Operators of vans and small buses need to take passengers aboard in their wheelchairs, without a steep ramp and without lifting by hand. They need a folding wheelchair lift that stands just inside a door. An attendant unfolds it, lowers it to the ground, brings the passenger up to floor height and folds it away for the drive.

A chair must not be able to roll off either end while the platform is between ground and floor. The lift must not fold with a passenger aboard or drift open on the road. If the power fails, the attendant must still be able to raise and lower it by hand. It lives with rain, road salt and dirty wheels.

It stands on a flat vehicle floor, held by M10 carriage bolts, and runs from the vehicle's 12 V battery. The maker is a sheet-metal and welding shop. It can pay for only a handful of moulds, and buys drive units and electrical units complete.

| Item | Target or limit |
|---|---|
| Yearly volume | 2,000 |
| Rated load, anywhere in the travel | 363 kg |
| Vehicle floor above ground | up to 950 mm |
| Clear width for the chair | at least 720 mm |
| Clear length between raised barriers | at least 1,200 mm |
| Platform slope, loaded | at most 3° |
| Platform speed with passenger | at most 150 mm/s |
| Push on outer barrier, through two wheels | 7,117 N |
| Push on inner barrier | 1,335 N |
| Load anywhere on a handrail | 445 N |
| Stowed width | at most 1,400 mm |
| Stowed height | at most 1,550 mm |
| Stowed depth | at most 450 mm |
| Mass | at most 190 kg |
| Battery current | at most 75 A |

**Design reasoning**

**Getting from floor to ground**

The lift lives inside the door but works outside it. A platform on vertical rails would need rails reaching almost 950 mm below the floor, hanging outside a closed door. Swinging arms need nothing below the floor, so I use two arm linkages, one each side of the chair. Each is a parallelogram of tower, upper arm, post and lower arm, and the platform hangs at the foot of the posts. Equal opposite sides keep the posts' attitude constant, so the platform does not tip as it travels.

The deck lands 47 mm above the ground and arrives 33 mm above the vehicle floor, just over the height of the base. A 950 mm floor therefore needs 936 mm of travel. The arms swing from −42.2° to 52.5° at floor height. Arms of 600 mm would give only 879 mm over that swing; 730 mm gives 1,069 mm.

The rated load of 363 kg is 3,560 N.

**Pushing it up**

A cylinder lies on the diagonal of each parallelogram. The worst place is the bottom, where the load's lever is 541 mm and the cylinder's only 118 mm. With about 1,035 N for the moving parts, two 38 mm bores need 4,595 × 541 / (2 × 118 × 1,134) = 9.3 N/mm², or 93 bar. The bought power pack gives 103 bar.

One cylinder would need a 54 mm bore. That does not fit in an arm 50 mm wide inside, and it would drive the far arm through the platform. Two cylinders also balance the load. The stroke is 399 mm. Even taken as bare 28 mm rod over the 856 mm between pins at floor height, the column buckles at 85 kN, against 11.7 kN of thrust at full pressure.

The power pack includes a hand pump and a release valve for a dead battery. A 1.9 l/min flow control in each cylinder's elbow limits the descent.

**Arms, pins and posts**

At the bottom the load also tries to turn the post outward. Moments about the lower outer pin give each upper arm (8.2 kN × 118 + 1.78 kN × 649) / 85 = 25 kN of pull from the rated load alone, about 30 kN with the lift's own weight. The arms are 5 mm S355 channels. At a pin hole the two flanges keep 250 mm², so 30 kN makes 120 MPa. A bush seated only in the 5 mm flange would carry 150 MPa, so I weld a 5 mm boss inside each flange and halve that. The arms' pins are 20 mm 42CrMo4, nickel plated, in PTFE-lined bushes that need no greasing.

The platform turns on a 25.4 mm shaft through both posts. Two M12 screws 88 mm above it bear on the posts and set the slope. With the rated load at mid-deck each presses with 3,560 × 621 / (2 × 88) = 12.6 kN, before the platform's own weight. The screws line up with the post flange next to the platform, so a 6 mm doubler lines that 4 mm flange.

**Folding without a second drive**

A separate folding cylinder would need its own control and could fold at the wrong height. Instead, the lift's own arms do the folding. Above floor height a pivoted knuckle on each post meets the lower arm. Its long link pushes down a stub behind the main shaft, and the platform turns upright. The handrails are bolted to the knuckles and fold too.

I considered a platform hinged across its middle. It would stow lower, but it puts a joint under the chair, and the one-piece platform already fits the height allowed.

A pressure switch, set 5 bar above what the empty platform needs, blocks folding with a passenger aboard: about 8 kg standing 300 mm from the shaft adds that much. A sprung pawl in the base catches the stowed platform, and a solenoid or a hand lever opens it.

At the pump's full speed the platform would fold up too fast for an attendant standing near. So the pump's oil passes a 0.7 l/min throttle in the power pack, and the 153 ml that folding takes lasts 13 s. Only below floor height does a raising valve open a way past the throttle; without current it stays shut. The pressure switch sits on the throttle's cylinder side, where it reads the load and not the pump.

**Two barriers that work themselves**

The inner barrier is also the bridge to the vehicle floor. A roller on each lower arm holds a cam lever still for most of the travel, then lets it move near floor height, paying out a 4 mm rope so the plate lies down. A 1,335 N push 250 mm up the plate pulls 1,335 × 250 / (2 × 46) = 3.6 kN in each rope, which breaks at 9 kN. The cam lever then sees about 700 MPa, so it is 450 HB wear steel.

The outer barrier is an aluminium flap. When the platform leaves the ground, torsion bars turn two feet down, and a pin on each raises the flap through a slotted ear. The pins stop 2° past centre, so a wheel cannot push the flap open. On landing, the feet are pushed up and the flap becomes a ramp.

**Making it in a sheet-metal shop**

- Base, arms, posts, knuckles, links and guards are laser cut and folded, with an inside bend radius of one thickness. Holes for pins and bushes in the welded frames are reamed after welding, so they line up.
- Runners and cross tube are sawn box tube. Handrails are bent 32 × 2.5 mm tube on a 90 mm radius.
- Pins, pistons, glands and rods are turned.
- The flap has one section along its whole length, so it is extruded.
- Only four pieces are moulded: pump cover, lock cover, arm cap and plate guide. They need draft.
- Pinch shields are cut from flat polypropylene with a steel-rule die.
- Painted steel is powder coated; small mechanism parts are zinc coated.
- Power pack, contactors, switches, lights, belt, grating, piano hinge, bushes and seals are bought.

**Order of assembly**

Weldments are coated first. Latch, guides and sensors go into the base. The lower arms, finished cylinders and upper arms are pinned to the towers, then the posts to the arms. Cams, handrails, knuckles and links follow, with the shields riveted in last. The platform, with both barriers fitted, is hung on its shaft and linked up. The pump chassis goes on the left tower. Then I fill, bleed, set slope and switches, load test, and fit the cover.

**Check against the brief**

- Load 363 kg: met by calculation for floors up to 950 mm, where the arms stop at −29° and need 4,595 × 637 / (2 × 170 × 1,134) = 7.6 N/mm², or 76 bar before friction. At the very lowest point it needs an estimated 101 bar once friction is counted, so dirty or worn bushes could stall it there.
- Floor height 950 mm: met, 1,069 mm of travel against 936 mm.
- Clear width: met. It is 858 mm over the deck and 810 mm at the narrowest place, between the rope screws on the bridge plate, against 720 mm.
- Clear length: met, about 1,290 mm at deck level against 1,200 mm. A long scooter will not fit.
- Slope 3°: set at 1.2° and constant by geometry; deflection under load is to be tested.
- Speed 150 mm/s: met going down from floors up to 950 mm, at most 120 mm/s along the arc (28 mm/s of piston × 730 / 170). On a higher floor it would reach 173 mm/s at the very lowest point. Raising is to be tested.
- Outer barrier 7,117 N: missed. With the wheels at the flap's top edge, each 10 mm crank pin takes 3,559 × 174 / 70 = 8.8 kN and bends to about 540 MPa, past an unhardened pin's yield. Wheels 600 mm apart bend the flap to about 250 MPa, around the alloy's yield. A single push at mid-span would bend it permanently. The flap needs a deeper extrusion, worked out to stay clear of yield, thicker crank pins, and torsion bars that still raise its added weight past centre; all are then to be tested.
- Inner barrier 1,335 N: missed. Ropes and cams hold, but at mid-width the push bends the 4 mm plate to about 1,335 × 840 / (4 × 787) = 356 MPa, its yield, so the plate needs a deeper rib, then a test.
- Handrail 445 N: the tube holds a downward load. With it at the outermost point of the curl, the tube sees 445 × 623 / 1,586 = 175 MPa, half its yield. The brackets and a sideways push are to be tested.
- Stowed width: met, 1,244 mm from pump cover to lock cover against 1,400 mm.
- Stowed height: met, about 1,397 mm against 1,550 mm.
- Stowed depth: missed, 480 mm against 450 mm, from the belt buckle in front to the baseplate behind. Lights 435 mm along the handrails would add 19 mm in front, and a pendant behind the tower 17 mm at the back. So the lights sit 260 mm along, and the pendant hangs on the left tower's inner face, where it leaves 853 mm between the towers. Will the buyer accept 480 mm?
- Mass: met, 170 kg against 190 kg.
- Current: met, 780 W / 12 V = 65 A, plus at most 8 A through the controls' breaker: 73 A against 75 A. That leaves 2 A for the interlock socket, which has its own breaker.
- Rolling off: not shown near the ends of the travel. The flap locks only 106 mm up and the bridge plate starts down 171 mm below the floor, so what they stop there must be worked out, and feet or cam retimed.
- Staying shut on the road: the pawl's strength is to be worked out.
- Rain, salt and dirt: coatings and bearings are to be tested.

One more weak spot remains. No switch confirms that the outer flap is up. A limit switch must keep the lift from rising far off the ground, or leaving the vehicle floor, until the flap's pins are past centre. Its place by the feet, clear of wheels and ground, and a lead that bends with the folding platform have still to be worked out.

**Open points**

Not yet in the model that follows:

- Deeper flap with crank pins and torsion bars to suit: holds up release.
- Stiffer bridge plate: holds up release.
- Barrier timing near ground and floor: holds up release.
- Flap switch with its lead: holds up release.

Release also waits for the buyer's answer on depth.

design.py (build123d, millimetres) builds the pieces and their assembly, and ends with product, the parts list, where each made piece names the folder of its shop programs. Its other words: bodies: what moves as one, the first standing still; joins: how the copies of a body hold; joints: a tree, each at 0 in the pose drawn; stops: copies that meet at the end of a range; loops: pins that close a linkage; couples: gears, screws, belts and cables; followers: pushed along until they touch; springs: their two ends; cables: drawn only; order: each copy with the way it comes from, and how far; show: about six seconds of the product at work; stands: false if it is held, hung or bolted down; mounted: what a wall, door or bench holds; bends: pressed aside as the other moves; carries: the load of its use; yearly: how many are made in a year; spec: the ratings, loads, sizes and flows of such a product. Part 1 of 4:

FILE: design.py
import math
from collections import namedtuple

from build123d import *

# Points are (x, z) in the side view: x runs out of the vehicle, and angles turn anticlockwise as seen from the pump side.

RATED_LOAD, BAR = 3560, 103

# Linkage
FLOOR = 699  # the vehicle's floor above the ground
ARM_Y = 479  # middle of each linkage
UPPER_PIN, LOWER_PIN = Vector(0, 415), Vector(100, 210)
ARM_L, ARM_ANGLE = 730, -8.3
LOWEST, FLOOR_LEVEL, STOWED = -42.2, 52.5, 79.85  # arm angles; the pistons end the travel
LEAN = 1.2  # of the posts; the platform stands square to them
PIN_D, PIN_PLAY, END_PLAY, DOWEL_FIT, BUSH_D, BUSH_FLANGE = 20, 0.06, 0.5, 0.03, 23, 1.5
BOSS_D, BOSS_T, BUSH_L, BUSH_SINK = 40, 5, 10, 25  # a welded ring lengthens the seat of each bush
PIN_SHORT = 0.3  # a fixed pin ends below the face of its fork, so that its screw clamps the fork and the pin cannot turn

# Base
BASE_L, BASE_H, BASE_T = 1090, 28, 5
BASE_X = (-78, -33, -24, 178, 187, 226)  # edges and folds of the hat section
BOLT_X, BOLT_Y, BOLT_SQUARE = (-54, 210), (-530, -355, 0, 355, 530), 11  # for M10 carriage bolts, DIN 603
TOWER_T, TOWER_GAP, TOWER_REAR = 6, 64, -24
TOWER_Y = TOWER_GAP / 2 + TOWER_T
BACK_W, BACK_D, BACK_H, BACK_T, SENSOR_Z = 72, 42, 312, 4, (-66, 66)
GROMMET_X, GROMMET_D = 138, 48
GUIDE_X, GUIDE_Y, GUIDE_W, GUIDE_TOP, PAD_PROUD = 205, 245, 60, 29, 1
RIB_T, RIB_WAY, HOSE_GUIDE, HOSE_SCREWS, HOSE_GUIDE_T = 10, (88, 122), Vector(90, 115), 16, 12
HOSE_D, HOSE_R, HOSE_X = 12, 64, 148  # 1/4 inch hose, SAE 100R17; its bends, and where it passes the rib before its grommet
HOSE_LOOP = 215  # slack behind the cylinder, which the hose takes up as the arms go down
LOAD_SWITCH, SWITCH_SINK, SADDLE_RIVETS = (160, -56), 10, ((112, -42), (112, -58))

# Stow lock
LATCH, LATCH_D, LATCH_END, LATCH_LEVER, LATCH_HANDLE, LATCH_BEND, LATCH_TURN = Vector(72, 12), 10, (-41, 531), 120, 75, 15, 14
LATCH_BLOCK_Y, LATCH_SCREWS, LATCH_BLOCK_T, PAWL_T, PAWL_HOOK = (-31, 31, 490), 12, 12, 12, Vector(-58, 29)
SOLENOID, SOLENOID_SCREWS, SPRING_POST, LATCH_COIL, LATCH_WIRE = Vector(112, 70), 19, Vector(126, 106), 9, 0.9
LOCK_SCREWS, LOCK_DEPTH, LOCK_WALL = ((85, 245), (52, 165)), 35, 2.5

# Arms
ARM_W, ARM_R, ARM_T, ARM_BACK, UPPER_BACK, UPPER_END = 60, 24, 5, 32, 34, 28  # each upper arm pulls 30 kN at the lowest point under the rated load
ARM_HOLES, LOWER_WEB_FROM = (210, 310, 480), 215
CAP_RIVETS, CAP_FROM, CAP_W, CAP_WALL = (-26, -49), -8, 39, 3

# Cylinders
BORE, BARREL_D, BARREL_X, ROD_D = 38, 46, (39, 492), 28
END_BACK, SPIGOT, END_FLAT, PORT_X, PORT_D, PORT_PITCH = 20, 6, 16, 23, 14.29, 1.411  # port 9/16-18 UNF, SAE J1926
TAIL_D, TAIL_X, FLAT_X = 39, 21, (9, 35)
GLAND_THREAD, GLAND_PITCH, GLAND_L, GLAND_HEAD, VENT_X = 42, 1.5, 24, 8, 471
MOUTH_D, MOUTH_DEPTH, LEAD_IN = 40, 25, 15  # thread and vent lie clear of the piston's ring, which a cone leads into the bore
EYE_HALF, ROD_L, PISTON_L, STUD_D, STUD_L = 20, 436, 24, 12, 16

# Posts, about the lower arm's outer pin
POST_W, POST_T, POST_FRONT, POST_REAR, POST_FOOT = 72, 4, 47, -28, -804
KINK, KINK_Z, HEAD_L, ROOT_GAP = 33, 70, 218, 0.2
NOTCH_X, NOTCH_Z = -16, -666
ANVIL_T, ANVIL_H = 12, 60  # let into the flanges, it closes the foot into a box
DOUBLER_T, DOUBLER_TOP = 6, -600
SHAFT, SHAFT_D, SHAFT_L, SHAFT_CHAMFER, SHAFT_HOLE, SHAFT_BUSH_D = Vector(12, -778), 25.4, 1029, 1, 25.6, 28.6
RAIL_PIN, CAM_PIN = Vector(12, -280), Vector(17, -186)
SHIELD_T, RIVET_SINK, SHIELD_RIVETS = 1.5, 9, ((-33, 148), (24, -152), (24, -467))
WINDOW_W, WINDOW_Z, CLIP_Z, ANCHOR_Z = 43, (-348, -254), -735, 25

# Cam that lets the bridge plate down
ROLLER_X, ROLLER_D, ROLLER_PIN = 110, 20, 12
CAM_T, CAM_Y, CAM_EYE, CAM_RATIO, AXLE_D, HUB_D, HUB_L = 6, -19.5, Vector(-114, 105), 7, 10, 18, 60
ADJUSTER, SHEAVE_X, SHEAVE_R = Vector(-40, -4.5), -77, 18  # along the post head, and in from its web
ROPE_D, SHEATH_D, NIPPLE_D = 4, 8, 9  # 7 x 19 rope that breaks at 9 kN; 1335 N against the raised plate pulls 3.6 kN in each
BRIDGE_TIMING = ((34, 0), (43, 37.5), (52.5, 76.5), (53.3, 77.5), (60, 41), (65, 18), (71, -3), (77, -10.5), (80, -13.6), (84, -13.6))  # arm angle, opening

# Fold linkage and handrails
KNUCKLE_L, KNUCKLE_DROP, KNUCKLE_W, KNUCKLE_BACK, KNUCKLE_R, KNUCKLE_TURN = 181, 11, 47, 23, 17, 65
LINK_W, LINK_BACK, LINK_R, LINK_T, LINK_PIN = 39, 21, 15, 3, 16
SADDLE_D, SADDLE_W, BUMPER_X = 48, 32, 150
BUMPER_H = 66  # squeezed by a quarter when stowed, it starts the unfolding
RAIL_D, RAIL_WALL, RAIL_DROP, RAIL_RISE = 32, 2.5, 50, 6
RAIL_L, RAIL_R, RAIL_CURL, RAIL_END = 585, 90, 150, 42
CHEEK_T, TAB_X, TAB_W, TAB_T = 4, -70, 25, 8
LIGHT_X, LIGHT_SCREWS, LEAD_X, BUCKLE_X = 260, 62, 531, 550  # further along, the lights would stand out past the buckle when stowed

# Platform, about the main shaft
CLEAR_W, DECK_Z, MESH_T, HEEL_T, SIDE_T, GUARD_T = 864, 16, 5, 3, 8, 3
SIDE_REAR, SEAM_X, GUARD_X, SIDE_Z, JOGGLE_Z = -118, 330, (18, 1205), (-22, 115), (50, 80)
CROSS, RUNNER_W, RUNNER_H, TUBE_WALL, NOSE_W = 32, 25, 30, 2.5, 20
DECK_Y = CLEAR_W / 2 - GUARD_T
RUNNER_Y = (RUNNER_W / 2 - DECK_Y, -130, 130, DECK_Y - RUNNER_W / 2)
HEEL_X, MESH_X, MESH_PITCH, MESH_STRAND, SIGN_X = (-105, 10), (10, 1232), (23, 39), 4, (840, 965)
LINK_STUB, STUB_D, STUB_L, LEVEL_Z, LEVEL_BLOCK = Vector(-83, 68), 25, 19, 88, (25, 18, 22)
PAD = Vector(745, -4)

# Bridge plate
HINGE, HINGE_L, HINGE_R, HINGE_LEAF, HINGE_SCREWS, HINGE_PITCH = Vector(-112, 15), 700, 6, 34, 23, 110
BRIDGE_ANGLE, BRIDGE_W, BRIDGE_X, BRIDGE_T, BRIDGE_TOP, BRIDGE_SIDE, BRIDGE_CORNER = 101, 840, (8, 303), 4, 4, 28, 16
RIB_X, RIB_L, RIB_W, RIB_H, SHORT_RIB = 218, 620, 16, 3, (266, 56, 52)
CATCH_X, CATCH_T, CATCH_SCREWS = (178, 250), 12, (190, 16)
LUG, CABLE_STOP, CABLE_HOLE, CABLE_SLOT = Vector(130, 21), Vector(-74, 47), Vector(-43, 30), (38, 17)
STOP_WAY, STOP_T, STOP_L, THROAT_D, FLARE_R, FLARE = 138, 10, 12, 6, 20, 50

# Outer flap and its feet
FLAP_PIN, FLAP_ANGLE, FLAP_X, FLAP_TOP, FLAP_W = Vector(1227, 0), -21, (22, 174), 20, 881
FLAP_SCREWS, FLAP_RIBS, FLAP_RIB_PITCH = ((30, 10), (105, 11)), 8, 16
FOOT_SHAFT, FOOT_SHAFT_D, FOOT_BUSH, CRANK, CRANK_ANGLE, CRANK_PIN, PAST_CENTRE = Vector(1107, 0), 15.88, (16, 18), 100, 17, 10, 2
LEVER_T, LEVER_Y, PIVOT_D, PIVOT_L, EAR_W = 8, DECK_Y + 1.5, 16, 20, 35
FOOT_HEEL, FOOT_SLOPE, FOOT = Vector(48, -20), -18, (88, 34, 4)
TOE, TOE_D, TOE_W, TOE_PIN = Vector(150, -38), 28, 24, 8  # the feet land on rollers
COLLAR_D, COLLAR_BORE, COLLAR_L, COLLAR_PIN, COLLAR_PIN_Y = 22, 16, 210, 4, 90
WIRE_D, WIRE_Y, WIRE_TOP, TIE_Y = 4.5, (15, 392), 11, (172, 367)  # each torsion bar runs on under its inner runner and hooks into the collar

# Power unit
UNIT_X, STANDOFF, CHASSIS_T, CHASSIS_W, CHASSIS_D, CHASSIS_Z = 103, 12, 3, 245, 78, (56, 712)
CHASSIS_Y = -ARM_Y - TOWER_Y - STANDOFF
CHASSIS_BOLTS, BOLT_ROOM = ((10, 160), (165, 160), (25, 440), (85, 330)), (197, -16, 110)
COVER_W, COVER_D, COVER_CROWN, COVER_FACET, COVER_Z, COVER_WALL, DRAFT = 254, 158, 15, 51, (52, 720), 3, 1
COVER_BEVEL, COVER_SCREW, TOP_X, TOP_Y = (54, 36), (-62, 509), 80, -54
GILL_Z, GILL_PITCH, GILL_W, GILL_H, GILL_RISE = 403, 54, 89, 27, 5
PUMP, PUMP_SCREWS, BOARD, BOARD_SIZE, BOARD_HOLES = Vector(85, 505), 28, Vector(176, 625), (84, 124, 1.6), (74, 114)
CONTACTOR_X, CONTACTOR_Z, CONTACTOR_STUD, CONTACTOR_FEET, CONTACTOR_H = (55, 125), 100, 15, 34, 50
MAIN_BREAKER, MAIN_BREAKER_H, PUMP_SLOT = Vector(176, 100), 22, (528, 662)
BATTERY_STUD, HANDLE, HANDLE_L, HANDLE_D, HANDLE_WALL, HANDLE_CLIPS = (-38, 92), Vector(-43, 66), 370, 19, 2, (95, 255)
HANDLE_OFF = Vector(-17, -35)  # from a clip's rivet to the stowed handle, in plan: fingers pass between it and both tower and cover
PENDANT = Vector(8, 325)  # on the inner face of the left tower, clear of the threshold beams
TIMER_T, TIMER_R, TIMER_LIFT, TIMER_TRIP, TIMER_KEY, KEY_D = 6, 30, 3, 7, 6.5, 3  # the switches trip a third of the way up the ramps
SWITCH_X, SWITCH_SCREWS, SWITCH_SET, UNFOLDED = 18, 10, 6, 53.3
SWITCHES = {"floor switch": (0, TIMER_R, FLOOR_LEVEL, 18), "stow switch": (165, 34.5, STOWED, 4), "unfold switch": (215, TIMER_R, UNFOLDED, 18)}  # bearing, radius, arm angle, dwell
PLUGS = {"supply": (0, -53), "pendant": (0, 53),
         **{n: (-26, 42 - 12 * k) for k, n in enumerate(("belt", "load switch", "floor switch", "unfold switch", "stow switch", "pressure switch", "interlock", "raising valve"))},
         **{n: (30, 42 - 12 * k) for k, n in enumerate(("contactors", "valve", "fold valve", "lock", "beams", "beacon", "left light", "right light"))}}
ON_BASE = (Align.CENTER, Align.CENTER, Align.MIN)


def polar(r, angle):
    return Vector(r, 0).rotate(Axis.Z, angle)


def heading(v):
    return math.degrees(math.atan2(v.Y, v.X))


def at(point=(0, 0), turn=0, y=0):
    """A place in the side view."""
    return Pos(Vector(point).X, y, Vector(point).Y) * Rot(0, -turn, 0)


def facing(side):
    """Turns +z to +y or -y."""
    return Rot(-90 * side, 0, 0)


def diagonal(angle):
    """From the lower base pin to the upper outer pin: the cylinder."""
    return UPPER_PIN + polar(ARM_L, angle) - LOWER_PIN


def stroke(angle):
    return diagonal(angle).length - diagonal(ARM_ANGLE).length


TOP_PIN = (UPPER_PIN - LOWER_PIN).rotate(Axis.Z, -LEAN)
ELBOW = RAIL_PIN + polar(KNUCKLE_L, 180 + KNUCKLE_DROP)
LINK = ELBOW - SHAFT - LINK_STUB
KINK_AT = Vector(POST_FRONT - 2 * POST_T, KINK_Z)
SHEAVE = KINK_AT + Vector(SHEAVE_X, ADJUSTER.Y - SHEAVE_R).rotate(Axis.Z, KINK - 90)
FLAP_REACH = (FLAP_PIN - FOOT_SHAFT).length
SLOT_WAY = heading(FOOT_SHAFT + polar(CRANK, CRANK_ANGLE) - FLAP_PIN) - FLAP_ANGLE
FOOT_SWING = CRANK_ANGLE + math.degrees(math.acos(CRANK / FLAP_REACH)) + PAST_CENTRE
SLOT = (FLAP_REACH - CRANK, (FOOT_SHAFT + polar(CRANK, CRANK_ANGLE - FOOT_SWING) - FLAP_PIN).length)  # at its far end the crank is past centre, and locks


def outline(*corners):
    """A face through corners (x, y) or (x, y, radius)."""
    face = Face(Wire.make_polygon([c[:2] for c in corners]))
    for x, y, *radius in corners:
        if radius:
            face = face.fillet_2d(radius[0], [face.vertices().sort_by_distance((x, y))[0]])
    return face


def strip(t, *middle):
    """The section of sheet that is folded along a middle line, with an inside radius of one thickness."""
    points = [Vector(p) for p in middle]
    ways = [(b - a).normalized() for a, b in zip(points, points[1:])]
    sides = {1: [], -1: []}
    for p, a, b in zip(points, ways[:1] + ways, ways + ways[-1:]):
        mitre, turn = (a + b).rotate(Axis.Z, 90) * (t / 2 / (1 + a.dot(b))), a.cross(b).Z
        for side, corners in sides.items():
            q = p + mitre * side
            corners.append((q.X, q.Y, t if turn * side > 0 else 2 * t) if turn else (q.X, q.Y))
    return outline(*sides[-1], *sides[1][::-1])


def holes(d, *places):
    """Round holes in the open sketch."""
    with Locations(*places):
        Circle(d / 2, mode=Mode.SUBTRACT)


def drill(d, depth, *places):
    """Round holes in the open part, each along the z of its place and centred on it."""
    with Locations(*places):
        Cylinder(d / 2, depth, mode=Mode.SUBTRACT)


def countersink(d, *places):
    """90 degree mouths in the open part; z points out of the face at each place."""
    with Locations(*places):
        Cone(0, d / 2, d / 2, align=(Align.CENTER, Align.CENTER, Align.MAX), mode=Mode.SUBTRACT)


def turned(profile):
    """A body of revolution about z through (radius, z)."""
    with BuildPart() as part:
        with BuildSketch(Plane.XZ):
            add(outline(*profile))
        revolve(axis=Axis.Z)
    return part.part


def sleeve(bore, d, length):
    return turned([(bore / 2, 0), (d / 2, 0), (d / 2, length), (bore / 2, length)])


def channel(flange, start, end, width, back, t):
    """A folded U along x: two flanges, and from start to end a web whose outer face lies at z = back."""
    with BuildPart() as part:
        with BuildSketch(Plane.YZ.offset(start)):
            y, z = (width - t) / 2, back - t / 2
            add(strip(t, (-y, z - 2 * t), (-y, z), (y, z), (y, z - 2 * t)))
            with Locations((0, back)):
                Rectangle(2 * width, 4 * t, mode=Mode.INTERSECT)
        extrude(amount=end - start)
        with BuildSketch(Plane.XZ.offset(width / 2 - t), Plane.XZ.offset(-width / 2)):
            add(flange)
        extrude(amount=t)
    return part.part


def box_tube(w, h, length):
    with BuildPart() as part:
        with BuildSketch(Plane.YZ):
            RectangleRounded(w, h, 1.5 * TUBE_WALL)
            RectangleRounded(w - 2 * TUBE_WALL, h - 2 * TUBE_WALL, TUBE_WALL / 2, mode=Mode.SUBTRACT)
        extrude(amount=length)
    return part.part


def tapered(plane, w, h, radius, depth, draft):
    """A drafted block with round corners."""
    with BuildPart() as part:
        with BuildSketch(plane):
            RectangleRounded(w, h, radius)
        extrude(amount=depth, taper=draft)
    return part.part


# Base

def make_baseplate():
    low, high = BASE_T / 2, BASE_H - BASE_T / 2
    with BuildPart() as part:
        with BuildSketch(Plane.XZ):
            add(strip(BASE_T, *zip(BASE_X, (low, low, high, high, low, low))))
        extrude(amount=BASE_L / 2, both=True)
        with BuildSketch():
            with Locations(*[(x, y) for x in BOLT_X for y in BOLT_Y]):
                Rectangle(BOLT_SQUARE, BOLT_SQUARE)
            with Locations((LATCH.X - 26, 0)):
                RectangleRounded(78, 44, 3)
            with Locations((LATCH.X - 2, BASE_L / 2)):
                RectangleRounded(30, 42, 3)
            with Locations((GROMMET_X, -ARM_Y), (GROMMET_X, ARM_Y)):
                Circle(GROMMET_D / 2)
            with Locations(*[(LATCH.X + s * LATCH_SCREWS, y) for y in LATCH_BLOCK_Y for s in (-1, 1)]):
                Circle(2.75)
            with Locations(LOAD_SWITCH, *SADDLE_RIVETS):
                Circle(2.6)
            with Locations((GUIDE_X, -GUIDE_Y), (GUIDE_X, GUIDE_Y)):
                Circle(2.5)  # M5
        extrude(amount=BASE_H, mode=Mode.SUBTRACT)
        countersink(SWITCH_SINK, (*LOAD_SWITCH, BASE_H))
    return part.part


def make_base_rib():
    """Fills the hat under a tower plate and stands on the floor; latch rod, hoses and cables pass through it"""
    (_, heel, rear, front, toe, _), under = BASE_X, BASE_H - BASE_T
    with BuildPart() as part:
        with BuildSketch(Plane.XZ):
            add(outline((heel + 2, 0), (RIB_WAY[0], 0), (RIB_WAY[0], 16, 6), (RIB_WAY[1], 16, 6), (RIB_WAY[1], 0), (toe - 2, 0), (front - 2, under, 6), (rear + 2, under, 6)))
            with Locations((LATCH.X, 0)):
                SlotOverall(2 * LATCH.Y + LATCH_D + 2, LATCH_D + 2, rotation=90, mode=Mode.SUBTRACT)
            with Locations((HOSE_X, 0)):
                RectangleRounded(HOSE_D + 8, 34, 8, mode=Mode.SUBTRACT)
        extrude(amount=RIB_T / 2, both=True)
    return part.part


def make_boss():
    return sleeve(BUSH_D, BOSS_D, BOSS_T)


def make_inner_tower():
    with BuildPart() as part:
        with BuildSketch(Plane.XZ):
            add(outline((TOWER_REAR, BASE_H), (134, BASE_H), (134, 262, 30), (34, 445, 16), (TOWER_REAR, 445, 20)))
            holes(PIN_D, UPPER_PIN)
            holes(BUSH_D, LOWER_PIN)
        extrude(amount=TOWER_T / 2, both=True)
    return part.part


def make_outer_tower():
    with BuildPart() as part:
        with BuildSketch(Plane.XZ):
            add(outline((TOWER_REAR, BASE_H), (194, BASE_H), (194, 160, 30), (20, 484, 20), (TOWER_REAR, 484, 20)))
            holes(PIN_D, UPPER_PIN)
            holes(BUSH_D, LOWER_PIN)
            holes(14, (0, 460))  # lifting eye
            holes(6, *CHASSIS_BOLTS)
            holes(4, *LOCK_SCREWS, SPRING_POST, *[SOLENOID + Vector(0, s * SOLENOID_SCREWS) for s in (-1, 1)], *[HOSE_GUIDE + Vector(s * HOSE_SCREWS, 0) for s in (-1, 1)])
            with Locations((164, 87), (4, 87)):
                RectangleRounded(34, 10, 3, mode=Mode.SUBTRACT)
        extrude(amount=TOWER_T / 2, both=True)
    return part.part


def make_tower_back():
    """Its foot stands on the baseplate's rear flange, beside the corner bolt"""
    edge, top, foot = BACK_D - 2 * BACK_T, BACK_H / 2, BASE_T - BASE_H - BACK_H / 2
    with BuildPart() as part:
        add(channel(outline((-top, 0), (top, 0), (top, edge), (foot, edge), (foot, 15), (foot + 4, 11), (-top - 4, 3)), foot, top, BACK_W, BACK_D, BACK_T))
        with BuildSketch(Plane.XZ):
            with Locations(*[(x, 17) for x in SENSOR_Z]):
                SlotOverall(32, 16)  # the threshold beams pass here
        extrude(amount=BACK_W, both=True, mode=Mode.SUBTRACT)
        drill(4.5, 20, *[(x, 0, BACK_D) for x in SENSOR_Z])
        drill(5.2, 10, *[Pos(HANDLE.Y + z - BASE_H - top, -BACK_W / 2, TOWER_REAR - HANDLE.X) * facing(1) for z in HANDLE_CLIPS])  # for the pump handle's clips
    return part.part


def make_hose_guide():
    with BuildPart() as part:
        with BuildSketch(Plane.XZ):
            SlotOverall(56, 24)
            holes(4.5, (-HOSE_SCREWS, 0), (HOSE_SCREWS, 0))
        extrude(amount=HOSE_GUIDE_T / 2, both=True)
    return part.part


def make_plate_guide():
    with BuildPart() as part:
        for y in (-GUIDE_W / 2 + 2, -13, 13, GUIDE_W / 2 - 2):
            add(tapered(Plane((GUIDE_X, y, BASE_T)), 70, 3.6, 1, 30, DRAFT))
        add(tapered(Plane((GUIDE_X + 8, 0, BASE_T)), 36, GUIDE_W - 4, 1, 3, DRAFT))
        with BuildSketch(Plane.XZ):
            add(outline((180, GUIDE_TOP - 2), (188, 9), (193, BASE_T), (216, BASE_T), (215.8, 9), (194, GUIDE_TOP, 10), (180.2, GUIDE_TOP)))
        extrude(amount=GUIDE_W, both=True, mode=Mode.INTERSECT)
        drill(5.5, 20, (GUIDE_X, 0, BASE_T))
    return part.part


# Stow lock

def make_latch_rod():
    with BuildPart() as part:
        with BuildLine():
            FilletPolyline((0, LATCH_END[0], 0), (0, LATCH_END[1], 0), (0, LATCH_END[1], LATCH_LEVER), (-LATCH_HANDLE, LATCH_END[1], LATCH_LEVER), radius=LATCH_BEND)  # the end is pressed down to open the lock by hand
        with BuildSketch(Plane.XZ.offset(-LATCH_END[0])):
            Circle(LATCH_D / 2)
        sweep()
        drill(3, 20, (0, 0, 0), Pos(0, LATCH_END[1], SPRING_POST.Y - LATCH.Y) * facing(1))  # for the pawl's pin and the spring's hook
    return part.part

def make_latch_pawl():
    under, (x, z, _) = BASE_H - BASE_T - LATCH.Y, PAWL_HOOK
    with BuildPart() as part:
        with BuildSketch(Plane.XZ):  # the catch rides over the sloping back; the toe stops under the baseplate
            add(outline((10, -10, 6), (10, 10, 5), (-14, 10, 8), (x + 5, z, 3), (x, z, 1), (x, under, 2), (x - 14, under, 1), (x - 14, 7, 2), (-10, -10, 6)))
            holes(LATCH_D, (0, 0))
        extrude(amount=PAWL_T / 2, both=True)
        drill(3, 30, (0, 0, 0))
    return part.part


def make_latch_block():
    top = BASE_H - BASE_T - LATCH.Y
    with BuildPart() as part:
        with BuildSketch(Plane.XZ):
            add(outline((-19, -9, 2), (19, -9, 2), (19, top), (-19, top)))
            holes(LATCH_D + 0.5, (0, 0))
        extrude(amount=LATCH_BLOCK_T / 2, both=True)
        drill(5, 30, (-LATCH_SCREWS, 0), (LATCH_SCREWS, 0))
    return part.part

def lock_body(inset):
    """The lock cover's outside, or the room in it."""
    with BuildPart() as part:
        with BuildSketch(Plane.ZX):
            add(outline((34, 30, 8), (182, 30, 20), (270, 70, 12), (270, 102, 12), (182, 142, 20), (34, 142, 8)))
            if inset:
                offset(amount=-inset)
        extrude(amount=LOCK_DEPTH - inset, taper=3)
        fillet(part.faces().sort_by(Axis.Y)[-1].edges(), 4 - inset)
        with Locations(*[at(p, 0, 0 if inset else LOCK_WALL) * facing(1) for p in LOCK_SCREWS]):
            Cone(5.5 + inset, 7.5 + inset, LOCK_DEPTH, align=ON_BASE, mode=Mode.SUBTRACT)
    return part.part


def make_lock_cover():
    with BuildPart() as part:
        add(lock_body(0))
        add(lock_body(LOCK_WALL), mode=Mode.SUBTRACT)
        drill(4.5, 10, *[at(p) * facing(1) for p in LOCK_SCREWS])
        add(tapered(Plane.ZX.shift_origin((LATCH.X - 2, 0, 34)), 16, 30, 2, 24, 5), mode=Mode.SUBTRACT)
        add(tapered(Plane.ZX.shift_origin((30, 0, LATCH.Y + LATCH_LEVER - 4)), 32, 16, 2, 24, 5), mode=Mode.SUBTRACT)
    return part.part


def make_latch_spring():
    return sleeve(LATCH_COIL - 2 * LATCH_WIRE, LATCH_COIL, (SPRING_POST - LATCH).X - LATCH_D / 2 - 4.4)


# Arms and pins

BUSH_SEATS = [Pos(x, s * ARM_W / 2, 0) * facing(s) for x in (0, ARM_L) for s in (-1, 1)]


def make_upper_arm():
    near, far, r = -UPPER_END, ARM_L + UPPER_END, ARM_R - 1
    with BuildSketch() as flange:
        add(outline((near, -ARM_R, r), (far, -ARM_R, r), (far, ARM_R, r), (near, ARM_R, r)))
        holes(BUSH_D, (0, 0), (ARM_L, 0))
    with BuildPart() as part:
        add(channel(flange.sketch, 0, ARM_L + CAP_FROM, ARM_W, UPPER_BACK, ARM_T))
        countersink(BUSH_SINK, *BUSH_SEATS)
        drill(5.2, 20, *[(ARM_L + x, 0, UPPER_BACK) for x in CAP_RIVETS])
    return part.part


def make_lower_arm():
    near, far, edge = -ARM_R, ARM_L + ARM_R, ARM_BACK - 2 * ARM_T
    with BuildSketch() as flange:
        add(outline((near, -ARM_R, edge), (far, -ARM_R, edge), (far, edge, edge), (near, edge, edge)))
        holes(BUSH_D, (0, 0), (ARM_L, 0))
        holes(ROLLER_PIN - DOWEL_FIT, (ROLLER_X, 0))
        holes(10.5, *[(x, 2) for x in ARM_HOLES])
    with BuildPart() as part:
        add(channel(flange.sketch, LOWER_WEB_FROM, ARM_L - 10, ARM_W, ARM_BACK, ARM_T))  # the cam passes where the web is cut back
        countersink(BUSH_SINK, *BUSH_SEATS)
    return part.part


def make_arm_cap():
    under, wall = UPPER_BACK - ARM_T, CAP_WALL
    with BuildPart() as part:
        with BuildSketch(Plane.XZ):
            with BuildLine():
                CenterArc((0, 0), UPPER_BACK + 1, 90, -80)
                CenterArc((0, 0), UPPER_BACK + 1 - wall, 90, -80)
                Line(polar(UPPER_BACK + 1, 10), polar(UPPER_BACK + 1 - wall, 10))
                Polyline((0, UPPER_BACK + 1), (CAP_FROM + 1, UPPER_BACK + 1), (CAP_FROM + 0.5, under), (-57, under), (-57, under - wall),
                         (CAP_FROM + 3.2, under - wall), (CAP_FROM + 3.7, UPPER_BACK + 1 - wall), (0, UPPER_BACK + 1 - wall))
            make_face()
        extrude(amount=CAP_W, both=True)
        add(tapered(Plane.XY, 140, CAP_W, 2, 40, DRAFT), mode=Mode.INTERSECT)
        drill(5.2, 20, *[(x, 0, under) for x in CAP_RIVETS])
    return part.part


PIN_R, DOG_D, DOG_R, DIMPLE_D, KEY_DEPTH = (PIN_D - PIN_PLAY) / 2, 5.5, 7, 5.7, 10
BOSS_Y = TOWER_Y + BOSS_T
BASE_PIN_L, CYLINDER_PIN_L, POST_PIN_L = 2 * TOWER_Y - PIN_SHORT, 2 * (BOSS_Y + END_PLAY), POST_W - PIN_SHORT
KNUCKLE_PIN = [(0, 3), (10, 3), (11, 2), (11, 0), (7.9, 0), (7.9, -47.6), (6, -47.6), (6, -48.95), (7.9, -48.95), (7.9, -51), (7.4, -51.5), (0, -51.5)]
CAM_AXLE = [(0, 39.5), (4.4, 39.5), (4.9, 39), (4.9, 37.45), (4, 37.45), (4, 36.4), (4.9, 36.4),
            (4.9, -36.4), (4, -36.4), (4, -37.45), (4.9, -37.45), (4.9, -39), (4.4, -39.5), (0, -39.5)]


def pin_profile(length):
    return [(0, 3), (15, 3), (16, 2), (16, 0), (PIN_R, 0), (PIN_R, 1 - length), (PIN_R - 1, -length), (0, -length)]


def arm_pin(length):
    with BuildPart() as part:
        add(turned(pin_profile(length)))
        with Locations(Pos(0, 0, -length) * Rot(180, 0, 0)):
            Hole(3, 15)  # M6
            Hole(2.5, 19)
    return part.part


def make_base_pin():
    return arm_pin(BASE_PIN_L)


def make_cylinder_pin():
    with BuildPart() as part:
        add(arm_pin(CYLINDER_PIN_L))
        with Locations((TIMER_KEY, 0, -CYLINDER_PIN_L)):  # for the spring pin that keys the position cam
            add(turned([(0, 0), (KEY_D / 2, 0), (KEY_D / 2, KEY_DEPTH), (0, KEY_DEPTH + 0.3 * KEY_D)]), mode=Mode.SUBTRACT)
        with Locations(Pos(0, -DOG_R, -BOSS_Y) * facing(-1)):  # a screw's dog point keys it to the cylinder
            add(turned([(0, -0.3 * DIMPLE_D), (DIMPLE_D / 2, 0), (DIMPLE_D / 2, PIN_R), (0, PIN_R)]), mode=Mode.SUBTRACT)
    return part.part


def make_post_pin():
    return arm_pin(POST_PIN_L)


def make_knuckle_pin():
    return turned(KNUCKLE_PIN)


def make_cam_axle():
    return turned(CAM_AXLE)


def make_cam_roller():
    return sleeve(ROLLER_PIN + 0.2, ROLLER_D, ARM_W - 2 * ARM_T - 1)


def make_knuckle_roller():
    return sleeve(LINK_PIN + 0.2, SADDLE_D, SADDLE_W)


# Cylinders, along z

BARREL_R = BARREL_D / 2
CYLINDER_END = [(0, -END_BACK), (TAIL_D / 2 - 5, -END_BACK), (TAIL_D / 2, 5 - END_BACK), (TAIL_D / 2, TAIL_X), (BARREL_R, TAIL_X + 3), (BARREL_R, BARREL_X[0] - 2),
                (BARREL_R - 2, BARREL_X[0]), (BORE / 2 - 0.1, BARREL_X[0]), (BORE / 2 - 0.1, BARREL_X[0] + SPIGOT), (0, BARREL_X[0] + SPIGOT)]
PORT_SEAT = [(0, 0), (7.85, 0), (7.32, -2.5), (7, -3.3), (0, -3.3)]  # 12 degree seat for the O-ring, SAE J1926
ROD_EYE = [(0, -EYE_HALF), (TAIL_D / 2 - 1, -EYE_HALF), (TAIL_D / 2, 1 - EYE_HALF), (TAIL_D / 2, EYE_HALF - 7), (TAIL_D / 2 - 7, EYE_HALF), (0, EYE_HALF)]
ROD = [(0, 0), (ROD_D / 2 - 0.85, 0), (ROD_D / 2 - 0.05, 3), (ROD_D / 2 - 0.05, ROD_L), (0, ROD_L)]  # the cone leads it through the gland's ring
PISTON = [(0, 0), (18, 0), (18.95, 1), (18.95, 6), (16.5, 6), (16.5, 10), (18.95, 10), (18.95, PISTON_L - 1), (18, PISTON_L), (4.6, PISTON_L),
          (4.6, PISTON_L + 3), (STUD_D / 2, PISTON_L + 3), (STUD_D / 2, PISTON_L + STUD_L - 1.2), (4.8, PISTON_L + STUD_L), (0, PISTON_L + STUD_L)]
GLAND = [(ROD_D / 2, -GLAND_L), (17.5, -GLAND_L), (18, 0.5 - GLAND_L), (18, -18), (MOUTH_D / 2 - 0.05, -17), (MOUTH_D / 2 - 0.05, -12), (GLAND_THREAD / 2, -11), (GLAND_THREAD / 2, -3),
         (19.9, -3), (19.9, 0), (BARREL_R, 0), (BARREL_R, GLAND_HEAD - 1), (BARREL_R - 1, GLAND_HEAD), (ROD_D / 2, GLAND_HEAD),
         (ROD_D / 2, 5), (16.05, 5), (16.05, 1.7), (ROD_D / 2, 1.7)]
BARREL_L, GLAND_DEPTH, SPANNER_R = BARREL_X[1] - BARREL_X[0], 14, 19.5
CONE_L = (MOUTH_D - BORE) / 2 / math.tan(math.radians(LEAD_IN))


def make_cylinder_end():
    with BuildPart() as part:
        add(turned(CYLINDER_END))
        with Locations((-END_FLAT, 0, FLAT_X[0])):  # the port's flat stops short of the weld
            Box(10, BARREL_D, FLAT_X[1] - FLAT_X[0], align=(Align.MAX, Align.CENTER, Align.MIN), mode=Mode.SUBTRACT)
        drill(PIN_D, BARREL_D + 2, facing(1))
        with Locations(Pos(-END_FLAT, 0, PORT_X) * Rot(0, -90, 0)):
            Hole(PORT_D / 2, 12.5)
            Hole(6.45, END_FLAT + 4)
            add(turned(PORT_SEAT), mode=Mode.SUBTRACT)
        with Locations(Pos(-TAIL_D / 2, 0, 0) * Rot(0, -90, 0)):
            Hole(4, TAIL_D / 2)  # M8 for the screw that fixes the pin
        drill(6, 2 * (BARREL_X[0] + SPIGOT - PORT_X), (0, 0, BARREL_X[0] + SPIGOT))
    return part.part


def make_barrel():
    with BuildPart() as part:
        add(sleeve(BORE, BARREL_D, BARREL_L))
        drill(GLAND_THREAD, 2 * GLAND_DEPTH, (0, 0, BARREL_L))
        drill(MOUTH_D, 2 * MOUTH_DEPTH, (0, 0, BARREL_L))
        with Locations((0, 0, BARREL_L - MOUTH_DEPTH - CONE_L)):
            Cone(BORE / 2, MOUTH_D / 2, CONE_L, align=ON_BASE, mode=Mode.SUBTRACT)
        drill(GLAND_THREAD + 0.2, 3, (0, 0, BARREL_L - GLAND_DEPTH + 1.5))  # thread relief
        drill(5, 12, Pos(-BARREL_R, 0, VENT_X - BARREL_X[0]) * Rot(0, 90, 0))  # M5 vent
    return part.part


def make_piston_rod():
    with BuildPart() as part:
        add(turned(ROD))
        with Locations(Rot(180, 0, 0)):
            Hole(STUD_D / 2, STUD_L + 3)
            Hole(5.1, STUD_L + 9)
    return part.part


def make_rod_eye():
    with BuildPart() as part:
        add(turned(ROD_EYE))
        drill(BUSH_D, BARREL_D + 2, facing(1))
    return part.part


def make_piston():
    return turned(PISTON)


def make_gland():
    with BuildPart() as part:
        add(turned(GLAND))
        drill(3, 8, (0, -SPANNER_R, GLAND_HEAD), (0, SPANNER_R, GLAND_HEAD))  # for a pin spanner
    return part.part


# Posts

FLANGE = POST_FRONT - POST_REAR - 2 * POST_T
MITRE = FLANGE * math.tan(math.radians(KINK / 2))


def cross_holes(*groups):
    """Holes (d, places) through both flanges of the open part."""
    for d, places in groups:
        drill(d, 2 * POST_W, *[at(p) * facing(1) for p in places])


def on_flanges(points):
    """Places on the outside of both flanges."""
    return [at(p, y=s * POST_W / 2) * facing(s) for s in (-1, 1) for p in points]


def make_post_head():
    with BuildPart() as part:
        with Locations(at(KINK_AT, KINK - 90)):
            add(channel(outline((-ROOT_GAP, 0), (-HEAD_L, 0), (-HEAD_L, -FLANGE, 14), (-ROOT_GAP - MITRE, -FLANGE)), -HEAD_L, -ROOT_GAP, POST_W, 2 * POST_T, POST_T))
        cross_holes((PIN_D, [TOP_PIN]), (AXLE_D, [SHEAVE]), (5, SHIELD_RIVETS[:1]))
        countersink(RIVET_SINK, *on_flanges(SHIELD_RIVETS[:1]))
    return part.part


def make_post():
    foot, notch, top = KINK_Z - POST_FOOT, KINK_AT.X - NOTCH_X, KINK_Z - NOTCH_Z
    seat = [(top - ROOT_GAP, -notch), (top - ROOT_GAP, ANVIL_T - notch), (top + ANVIL_H + ROOT_GAP, ANVIL_T - notch), (top + ANVIL_H + ROOT_GAP, -notch)]
    flange = outline((0, 0), (MITRE, -FLANGE), (top - 12, -FLANGE, 6), *seat, (foot, -notch, 26), (foot, 0))
    with BuildPart() as part:
        with Locations(at(KINK_AT, -90)):
            add(channel(flange, 0, foot, POST_W, 2 * POST_T, POST_T))
        cross_holes((PIN_D, [(0, 0), RAIL_PIN]), (SHAFT_HOLE, [SHAFT]), (AXLE_D, [CAM_PIN]), (6.6, [(22, -588)]), (5, SHIELD_RIVETS[1:]))
        countersink(RIVET_SINK, *on_flanges(SHIELD_RIVETS[1:]))  # the folding platform passes 3 mm from the flange
        with BuildSketch(Plane.YZ.offset(POST_FRONT)):
            with Locations((0, sum(WINDOW_Z) / 2)):
                RectangleRounded(WINDOW_W, WINDOW_Z[1] - WINDOW_Z[0], 2)
            for d, places in ((8.5, [(0, ANCHOR_Z)]), (6.6, [(0, CLIP_Z)]), (6, [(-15, -218), (-15, -365), (-15, -405), (15, -402), (-15, -615)])):
                with Locations(*places):
                    Circle(d / 2)
            with Locations((0, -128), (0, -465)):  # keyholes
                Circle(8)
                with Locations((0, -9)):
                    SlotOverall(22, 8, rotation=90)
        extrude(amount=-POST_T, mode=Mode.SUBTRACT)
    return part.part


def make_gusset():
    corner = KINK_AT - Vector(FLANGE, MITRE)
    top = corner + polar(60, 90 + KINK)
    with BuildPart() as part:
        with BuildSketch(Plane.XZ):
            add(outline((corner.X, corner.Y), (top.X, top.Y), (top.X - 3, top.Y - 3), (corner.X - 3, -45), (corner.X, -45)))
        extrude(amount=POST_T / 2, both=True)
    return part.part


def make_anvil():
    with BuildPart() as part:
        Box(ANVIL_T, POST_W, ANVIL_H)
    return part.part


def make_doubler():
    """Lines the foot of the post's flange next to the platform, which bears the platform's tipping moment"""
    top, bottom = NOTCH_Z + ROOT_GAP, NOTCH_Z - ANVIL_H - ROOT_GAP
    seat = [(NOTCH_X, top), (NOTCH_X + ANVIL_T, top), (NOTCH_X + ANVIL_T, bottom), (NOTCH_X, bottom)]
    with BuildPart() as part:
        with BuildSketch(Plane.XZ):
            add(outline((KINK_AT.X, POST_FOOT), (KINK_AT.X, NOTCH_Z + 12, 20), (POST_REAR + 20, DOUBLER_TOP, 8), (POST_REAR, DOUBLER_TOP, 6), (POST_REAR, NOTCH_Z + 12, 6), *seat, (NOTCH_X, POST_FOOT, 26)))
            holes(SHAFT_HOLE, SHAFT)
        extrude(amount=DOUBLER_T / 2, both=True)
    return part.part


def make_cable_stop():
    """The sheath's ferrule sits in the throat, and the rope leaves over one round lip or the other"""
    lip = Vector(0, THROAT_D / 2 + FLARE_R) + polar(FLARE_R, FLARE - 90)
    with BuildPart() as part:
        with BuildSketch(Plane.XZ):
            with BuildLine():
                RadiusArc((0, THROAT_D / 2), lip, -FLARE_R)
                FilletPolyline(lip, lip + polar(7, FLARE + 90), (-STOP_L, 9), (-STOP_L, 0), radius=3)
                Line((0, 0), (0, THROAT_D / 2))
                mirror(about=Plane.XZ)
            make_face()
        extrude(amount=STOP_T / 2, both=True)
        drill(THROAT_D, 2 * STOP_L, Pos(-STOP_L, 0, 0) * Rot(0, 90, 0))
    return part.part


def make_adjuster_block():
    with BuildPart() as part:
        with BuildSketch(Plane.YZ):
            add(outline((-8, POST_T - ADJUSTER.Y), (-8, -9, 4), (8, -9, 4), (8, POST_T - ADJUSTER.Y)))
            holes(8, (0, 0))  # M8
        extrude(amount=5, both=True)
    return part.part


def make_shield():
    with BuildPart() as part:
        with BuildSketch(Plane.XZ):
            add(outline((-124, 188, 3), (-165, -303, 12), (-62, -512, 8), (36, -512, 3), (36, 66, 8), (-44, 188, 3)))
            holes(5, *SHIELD_RIVETS)
            for w, place in ((36, Vector()), (36, RAIL_PIN), (12, CAM_PIN), (18, SHEAVE)):
                with Locations(place + Vector(40, 0)):
                    SlotCenterToCenter(80, w, mode=Mode.SUBTRACT)
        extrude(amount=SHIELD_T / 2, both=True)
    return part.part


Coil = namedtuple("Coil", "wire radius start wrap first last hook height")
COIL_GAP = 0.5


def coil(wire, radius, start, wrap, first, last, hook=0):
    """A torsion spring: the wire comes in at the heading start, and winds anticlockwise up z between two legs."""
    return Coil(wire, radius, start, wrap, first, last, hook, (wire + COIL_GAP) * wrap / 360)


def leg_to(reach, outside, slope):
    """The length of a leg that leaves its coil at a slope and just meets a face."""
    return (reach - outside * math.cos(math.radians(slope))) / math.sin(math.radians(slope))


def coil_tips(c):
    end = c.start + c.wrap
    return polar(c.radius, c.start - 90) - polar(c.first, c.start), polar(c.radius, end - 90) + polar(c.last, end) + Vector(0, 0, c.height)


def torsion_spring(c):
    first, last = coil_tips(c)
    turns, count = Rot(0, 0, c.start - 90) * Edge.make_helix(c.wire + COIL_GAP, c.height, c.radius), c.wrap // 180
    with BuildPart() as part:
        with BuildLine():
            add([turns.trim(k / count, (k + 1) / count) for k in range(count)])
            Line(first, turns @ 0)
            FilletPolyline(turns @ 1, last, last + Vector(0, 0, c.hook), radius=2 * c.wire) if c.hook else Line(turns @ 1, last)
        with BuildSketch(Plane(first, z_dir=polar(1, c.start))):
            Circle(c.wire / 2)
        sweep(clean=False)
    return part.part


CAM_SPRING = coil(2.5, 11.5, 110, 4 * 360 + 70, leg_to(POST_FRONT - POST_T - CAM_PIN.X, 12.75, 20), 45, 10)
FOLD_SPRING = coil(4, 13.5, 196, 6 * 360 - 12, leg_to(WINDOW_Z[1] - RAIL_PIN.Y, 15.5, 16), leg_to(KNUCKLE_BACK - LINK_T, 15.5, 7))


def make_cam_spring():
    return torsion_spring(CAM_SPRING)


def make_fold_spring():
    return torsion_spring(FOLD_SPRING)


def roller_on_cam(angle, opening):
    return CAM_PIN + (polar(ROLLER_X, angle + 180 - LEAN) - CAM_PIN).rotate(Axis.Z, opening / CAM_RATIO)


def make_cam_lever():
    with BuildSketch() as track:
        with BuildLine():
            RadiusArc(polar(ROLLER_X, 110), roller_on_cam(*BRIDGE_TIMING[0]), -ROLLER_X)
            for a, b in zip(BRIDGE_TIMING, BRIDGE_TIMING[1:]):
                ThreePointArc(roller_on_cam(*a), roller_on_cam((a[0] + b[0]) / 2, (a[1] + b[1]) / 2), roller_on_cam(*b))
            Polyline(roller_on_cam(*BRIDGE_TIMING[-1]), (40, -100), (40, 100), polar(ROLLER_X, 110))
        make_face()
        offset(amount=ROLLER_D / 2)
    with BuildPart() as part:
        with BuildSketch(Plane.XZ):
            add(outline((33, -202, 15), (33, -168, 10), (-8, -140, 10), (-8, -100), (-72, 0), (-82, 84), (-103, 97, 3), (-103, 121, 3), (-124, 121, 12), (-146, 52, 90),
                        (-152, -70, 120), (-108, -150, 60), (0, -202, 30)))
            add(track.sketch, mode=Mode.SUBTRACT)
            holes(HUB_D + 0.2, CAM_PIN)
            holes(6, CAM_PIN + Vector(-CAM_SPRING.last, CAM_SPRING.radius + (CAM_SPRING.wire - 6) / 2 + 0.1))
            holes(NIPPLE_D, CAM_EYE)
            with Locations(Location(CAM_EYE, 30)):  # the rope leaves its nipple through a flared slit
                add(outline((0, -ROPE_D / 2), (20, -ROPE_D), (20, ROPE_D), (0, ROPE_D / 2)), mode=Mode.SUBTRACT)
        extrude(amount=CAM_T / 2, both=True)
    return part.part


def make_cam_hub():
    return sleeve(AXLE_D, HUB_D, HUB_L)


# Fold linkage and handrails

def make_knuckle():
    with BuildSketch() as flange:
        add(outline((KNUCKLE_R, KNUCKLE_R, 16), (-KNUCKLE_L - 9, KNUCKLE_R, 12), (-KNUCKLE_L - 31, -8, 4), (-KNUCKLE_L - 18, -KNUCKLE_R, 8), (KNUCKLE_R, -KNUCKLE_R, 16)))
        holes(PIN_D + 0.2, (0, 0))
        holes(LINK_PIN, (-KNUCKLE_L, 0))
    with BuildPart() as part:
        add(channel(flange.sketch, 30 - KNUCKLE_L, -24, KNUCKLE_W, KNUCKLE_BACK, LINK_T))
        drill(6.6, 20, (TAB_X, 0, KNUCKLE_BACK))
    return part.part


def make_link():
    with BuildSketch() as flange:
        far = LINK.length + LINK_R
        add(outline((-LINK_R, -LINK_R, 14), (far, -LINK_R, 14), (far, LINK_R, 14), (-LINK_R, LINK_R, 14)))
        holes(LINK_PIN + 0.2, (0, 0), (LINK.length, 0))
    with BuildPart() as part:
        add(channel(flange.sketch, 20, LINK.length - 30, LINK_W, LINK_BACK, LINK_T))
        drill(6.6, 20, (BUMPER_X, 0, LINK_BACK))
    return part.part

def rail_path():
    with BuildLine(Plane.XZ) as path:
        straight = Line((0, 0), (RAIL_L, 0))
        curl = CenterArc((RAIL_L, RAIL_R), RAIL_R, -90, RAIL_CURL)
        PolarLine(curl @ 1, RAIL_END, RAIL_CURL)
    return path.wire()


def make_handrail():
    with BuildPart() as part:
        with BuildSketch(Plane.YZ):
            Circle(RAIL_D / 2)
            holes(RAIL_D - 2 * RAIL_WALL, (0, 0))
        sweep(path=rail_path())
        drill(8.5, 2 * RAIL_D, Pos(BUCKLE_X, 0, 0) * facing(1))
        drill(6, 12, *[(LIGHT_X + s * LIGHT_SCREWS, 0, -RAIL_D / 2) for s in (-1, 1)])  # for M4 rivet nuts
        drill(8, 12, (LIGHT_X, 0, -RAIL_D / 2), (LEAD_X, 0, -RAIL_D / 2))  # for the leads of light and buckle
    return part.part

def make_rail_cheek():
    under, top = KNUCKLE_BACK - LINK_T - 3, RAIL_D / 2 - RAIL_DROP
    tail = [Vector(p).rotate(Axis.Z, -RAIL_RISE) for p in ((16, under), (TAB_X - 14, under), (TAB_X - 14, 2))]
    with BuildPart() as part:
        with BuildSketch(Plane.XZ):
            add(outline((tail[0].X, tail[0].Y, 16), (tail[1].X, tail[1].Y, 2), (tail[2].X, tail[2].Y, 4), (-34, -18, 20), (-6, top - RAIL_D, 6),
                        (52, top - RAIL_D), (52, top - 4, 4), (23, top - 4, 18)))
            holes(PIN_D + 0.2, (0, 0))
        extrude(amount=CHEEK_T / 2, both=True)
    return part.part


def make_rail_tab():
    with BuildPart() as part:
        Box(TAB_W, RAIL_D, TAB_T)
        Hole(3)  # M6
    return part.part


def make_rail_foot():
    with BuildPart() as part:
        with BuildSketch():
            RectangleRounded(24, 56, 3)
        extrude(amount=-CHEEK_T)
    return part.part


# Platform

def make_side_plate():
    low, high = SIDE_Z
    with BuildPart() as part:
        with BuildSketch(Plane.XZ):
            add(outline((-40, low, 40), (SEAM_X, low), (SEAM_X, high), (SIDE_REAR, high, 35), (SIDE_REAR, -4, 12)))
            holes(SHAFT_BUSH_D, (0, 0))
            holes(12.5, LINK_STUB)
            with Locations(CABLE_HOLE):
                SlotOverall(*CABLE_SLOT, mode=Mode.SUBTRACT)  # the bridge cable passes here aslant, in a grommet
        extrude(amount=SIDE_T / 2, both=True)
    return part.part


def make_guard(side):
    (low, high), (rear, front), inner = SIDE_Z, GUARD_X, DECK_Y + GUARD_T / 2
    outer = inner + GUARD_T
    with BuildPart() as part:
        with BuildSketch(Plane.YZ.offset(rear)):
            add(strip(GUARD_T, (side * inner, low), (side * inner, JOGGLE_Z[0]), (side * outer, JOGGLE_Z[1]), (side * outer, high)))
        extrude(amount=front - rear)
        with BuildSketch(Plane.XZ):
            kerb, notch = JOGGLE_Z[0] - 3, FOOT_SHAFT.X - 37
            # the tall part is butt welded to the side plate, the low part laps it
            add(outline((rear, low), (notch, low), (notch, 19, 8), (1155, 23, 20), (1188, 43, 6), (front, 43), (front, high, 25), (SEAM_X, high), (SEAM_X, kerb, 2), (rear, kerb)))
        extrude(amount=CLEAR_W, both=True, mode=Mode.INTERSECT)
    return part.part


def make_left_guard():
    return make_guard(-1)


def make_right_guard():
    return make_guard(1)


def make_cross_tube():
    return box_tube(CROSS, CROSS, CLEAR_W)


def make_runner():
    with BuildPart() as part:
        with Locations((CROSS / 2, 0, DECK_Z - RUNNER_H / 2)):
            add(box_tube(RUNNER_W, RUNNER_H, FLAP_PIN.X - NOSE_W / 2 - CROSS / 2))
        drill(FOOT_BUSH[1], 2 * RUNNER_W, at(FOOT_SHAFT) * facing(1))
    return part.part


def make_nose_bar():
    with BuildPart() as part:
        with Locations((0, 0, DECK_Z - RUNNER_H / 2)):
            Box(NOSE_W, 2 * DECK_Y, RUNNER_H)
        with Locations(*[Pos(0, s * DECK_Y, 0) * facing(s) for s in (-1, 1)]):
            Hole(6, 21)  # M12
            Hole(5.1, 27)
    return part.part


def make_heel_plate():
    rear, top = HEEL_X[0] + HEEL_T / 2, DECK_Z + HEEL_T / 2
    with BuildPart() as part:
        with BuildSketch(Plane.XZ):
            add(strip(HEEL_T, (rear, -18), (rear, top), (HEEL_X[1], top)))
        extrude(amount=CLEAR_W / 2, both=True)
        with Locations((HINGE.X + HINGE_SCREWS, 0, top)):
            with GridLocations(0, HINGE_PITCH, 1, 7):
                Cylinder(3.3, 10, mode=Mode.SUBTRACT)
    return part.part


def make_sign_plate():
    with BuildPart() as part:
        Box(SIGN_X[1] - SIGN_X[0], RUNNER_Y[2] - RUNNER_Y[1] - RUNNER_W, GUARD_T)
    return part.part


def make_link_stub():
    return sleeve(12, STUB_D, STUB_L)  # M12


def make_level_block():
    with BuildPart() as part:
        Box(*LEVEL_BLOCK)
        drill(12, 40, Rot(0, 90, 0))  # M12
    return part.part


def make_main_shaft():
    with BuildPart() as part:
        Cylinder(SHAFT_D / 2, SHAFT_L)
        chamfer(part.edges().filter_by(GeomType.CIRCLE), SHAFT_CHAMFER)
    return part.part


# Bridge plate

def rib(length, rise):
    """An embossed rib along y, whose flat top lies at z = rise."""
    return tapered(Plane.XY.offset(rise - RIB_H), RIB_W + 2 * RIB_H, length + 2 * RIB_H, RIB_W / 2 + RIB_H - 1, RIB_H, 45)


def folded_bridge():
    (root, tip), y, z = BRIDGE_X, (BRIDGE_W - BRIDGE_T) / 2, BRIDGE_TOP - BRIDGE_T / 2
    top, cut = BRIDGE_TOP + BRIDGE_SIDE, BRIDGE_CORNER
    with BuildPart() as part:
        with BuildSketch(Plane.YZ.offset(root)):
            add(strip(BRIDGE_T, (-y, top), (-y, z), (y, z), (y, top)))
        extrude(amount=tip - root)
        with BuildSketch(Plane.XZ):
            add(outline((root, 0), (tip, 0), (tip, top - cut), (tip - cut, top), (root + cut, top), (root, top - cut)))
            holes(8.5, LUG)
        extrude(amount=BRIDGE_W, both=True, mode=Mode.INTERSECT)
        drill(6.6, 10, *[(CATCH_SCREWS[0], s * CATCH_SCREWS[1], z) for s in (-1, 1)], *[(tip - 16, s * (y - 28), z) for s in (-1, 1)])
    return part.part


def make_bridge_plate():
    with BuildPart() as part:
        add(folded_bridge())
        for place, length in ((Pos(RIB_X, 0, 0), RIB_L), (Pos(*SHORT_RIB[:2], 0) * Rot(0, 0, 90), SHORT_RIB[2])):
            with Locations(place):
                add(rib(length, BRIDGE_TOP + RIB_H))
                add(rib(length, BRIDGE_TOP + RIB_H - BRIDGE_T), mode=Mode.SUBTRACT)
    return part.part


def make_catch():
    (near, far), half = CATCH_X, CATCH_SCREWS[1] + 9
    with BuildPart() as part:
        with BuildSketch():
            add(outline((near, -half, 2), (far, -half, 4), (far, half, 4), (near, half, 2), (near, 10, 2), (far - 11, 10, 2), (far - 11, -10, 2), (near, -10, 2)))
            holes(6, *[(CATCH_SCREWS[0], s * CATCH_SCREWS[1]) for s in (-1, 1)])  # M6
        extrude(amount=-CATCH_T)
    return part.part


# Outer flap

def flap_section():
    (root, tip), top, (first, second) = FLAP_X, FLAP_TOP, FLAP_SCREWS
    ribs = [(x + dx, top + dz) for x in range(root + 10, tip, FLAP_RIB_PITCH)[:FLAP_RIBS] for dx, dz in ((0, 0), (1, 1.5), (4, 1.5), (5, 0))]
    return [(root, top), *ribs, (tip - 16, top), (tip, top - 4), (tip, top - 6), (tip - 22, top - 4), (second[0] + 9, top - 4), (second[0] + 6, 5), (second[0] - 6, 5),
            (second[0] - 9, top - 4), (first[0] + 15, top - 4), (first[0] + 12, 2), (first[0] - 6, 2), (root, 12)]


def make_flap():
    with BuildPart() as part:
        with BuildSketch(Plane.XZ):
            add(outline(*flap_section()))
        extrude(amount=FLAP_W / 2, both=True)
        with Locations(*[at(p, 0, s * FLAP_W / 2) * facing(s) for p in FLAP_SCREWS for s in (-1, 1)]):
            Hole(3, 15)  # M6
            Hole(2.5, 19)
    return part.part
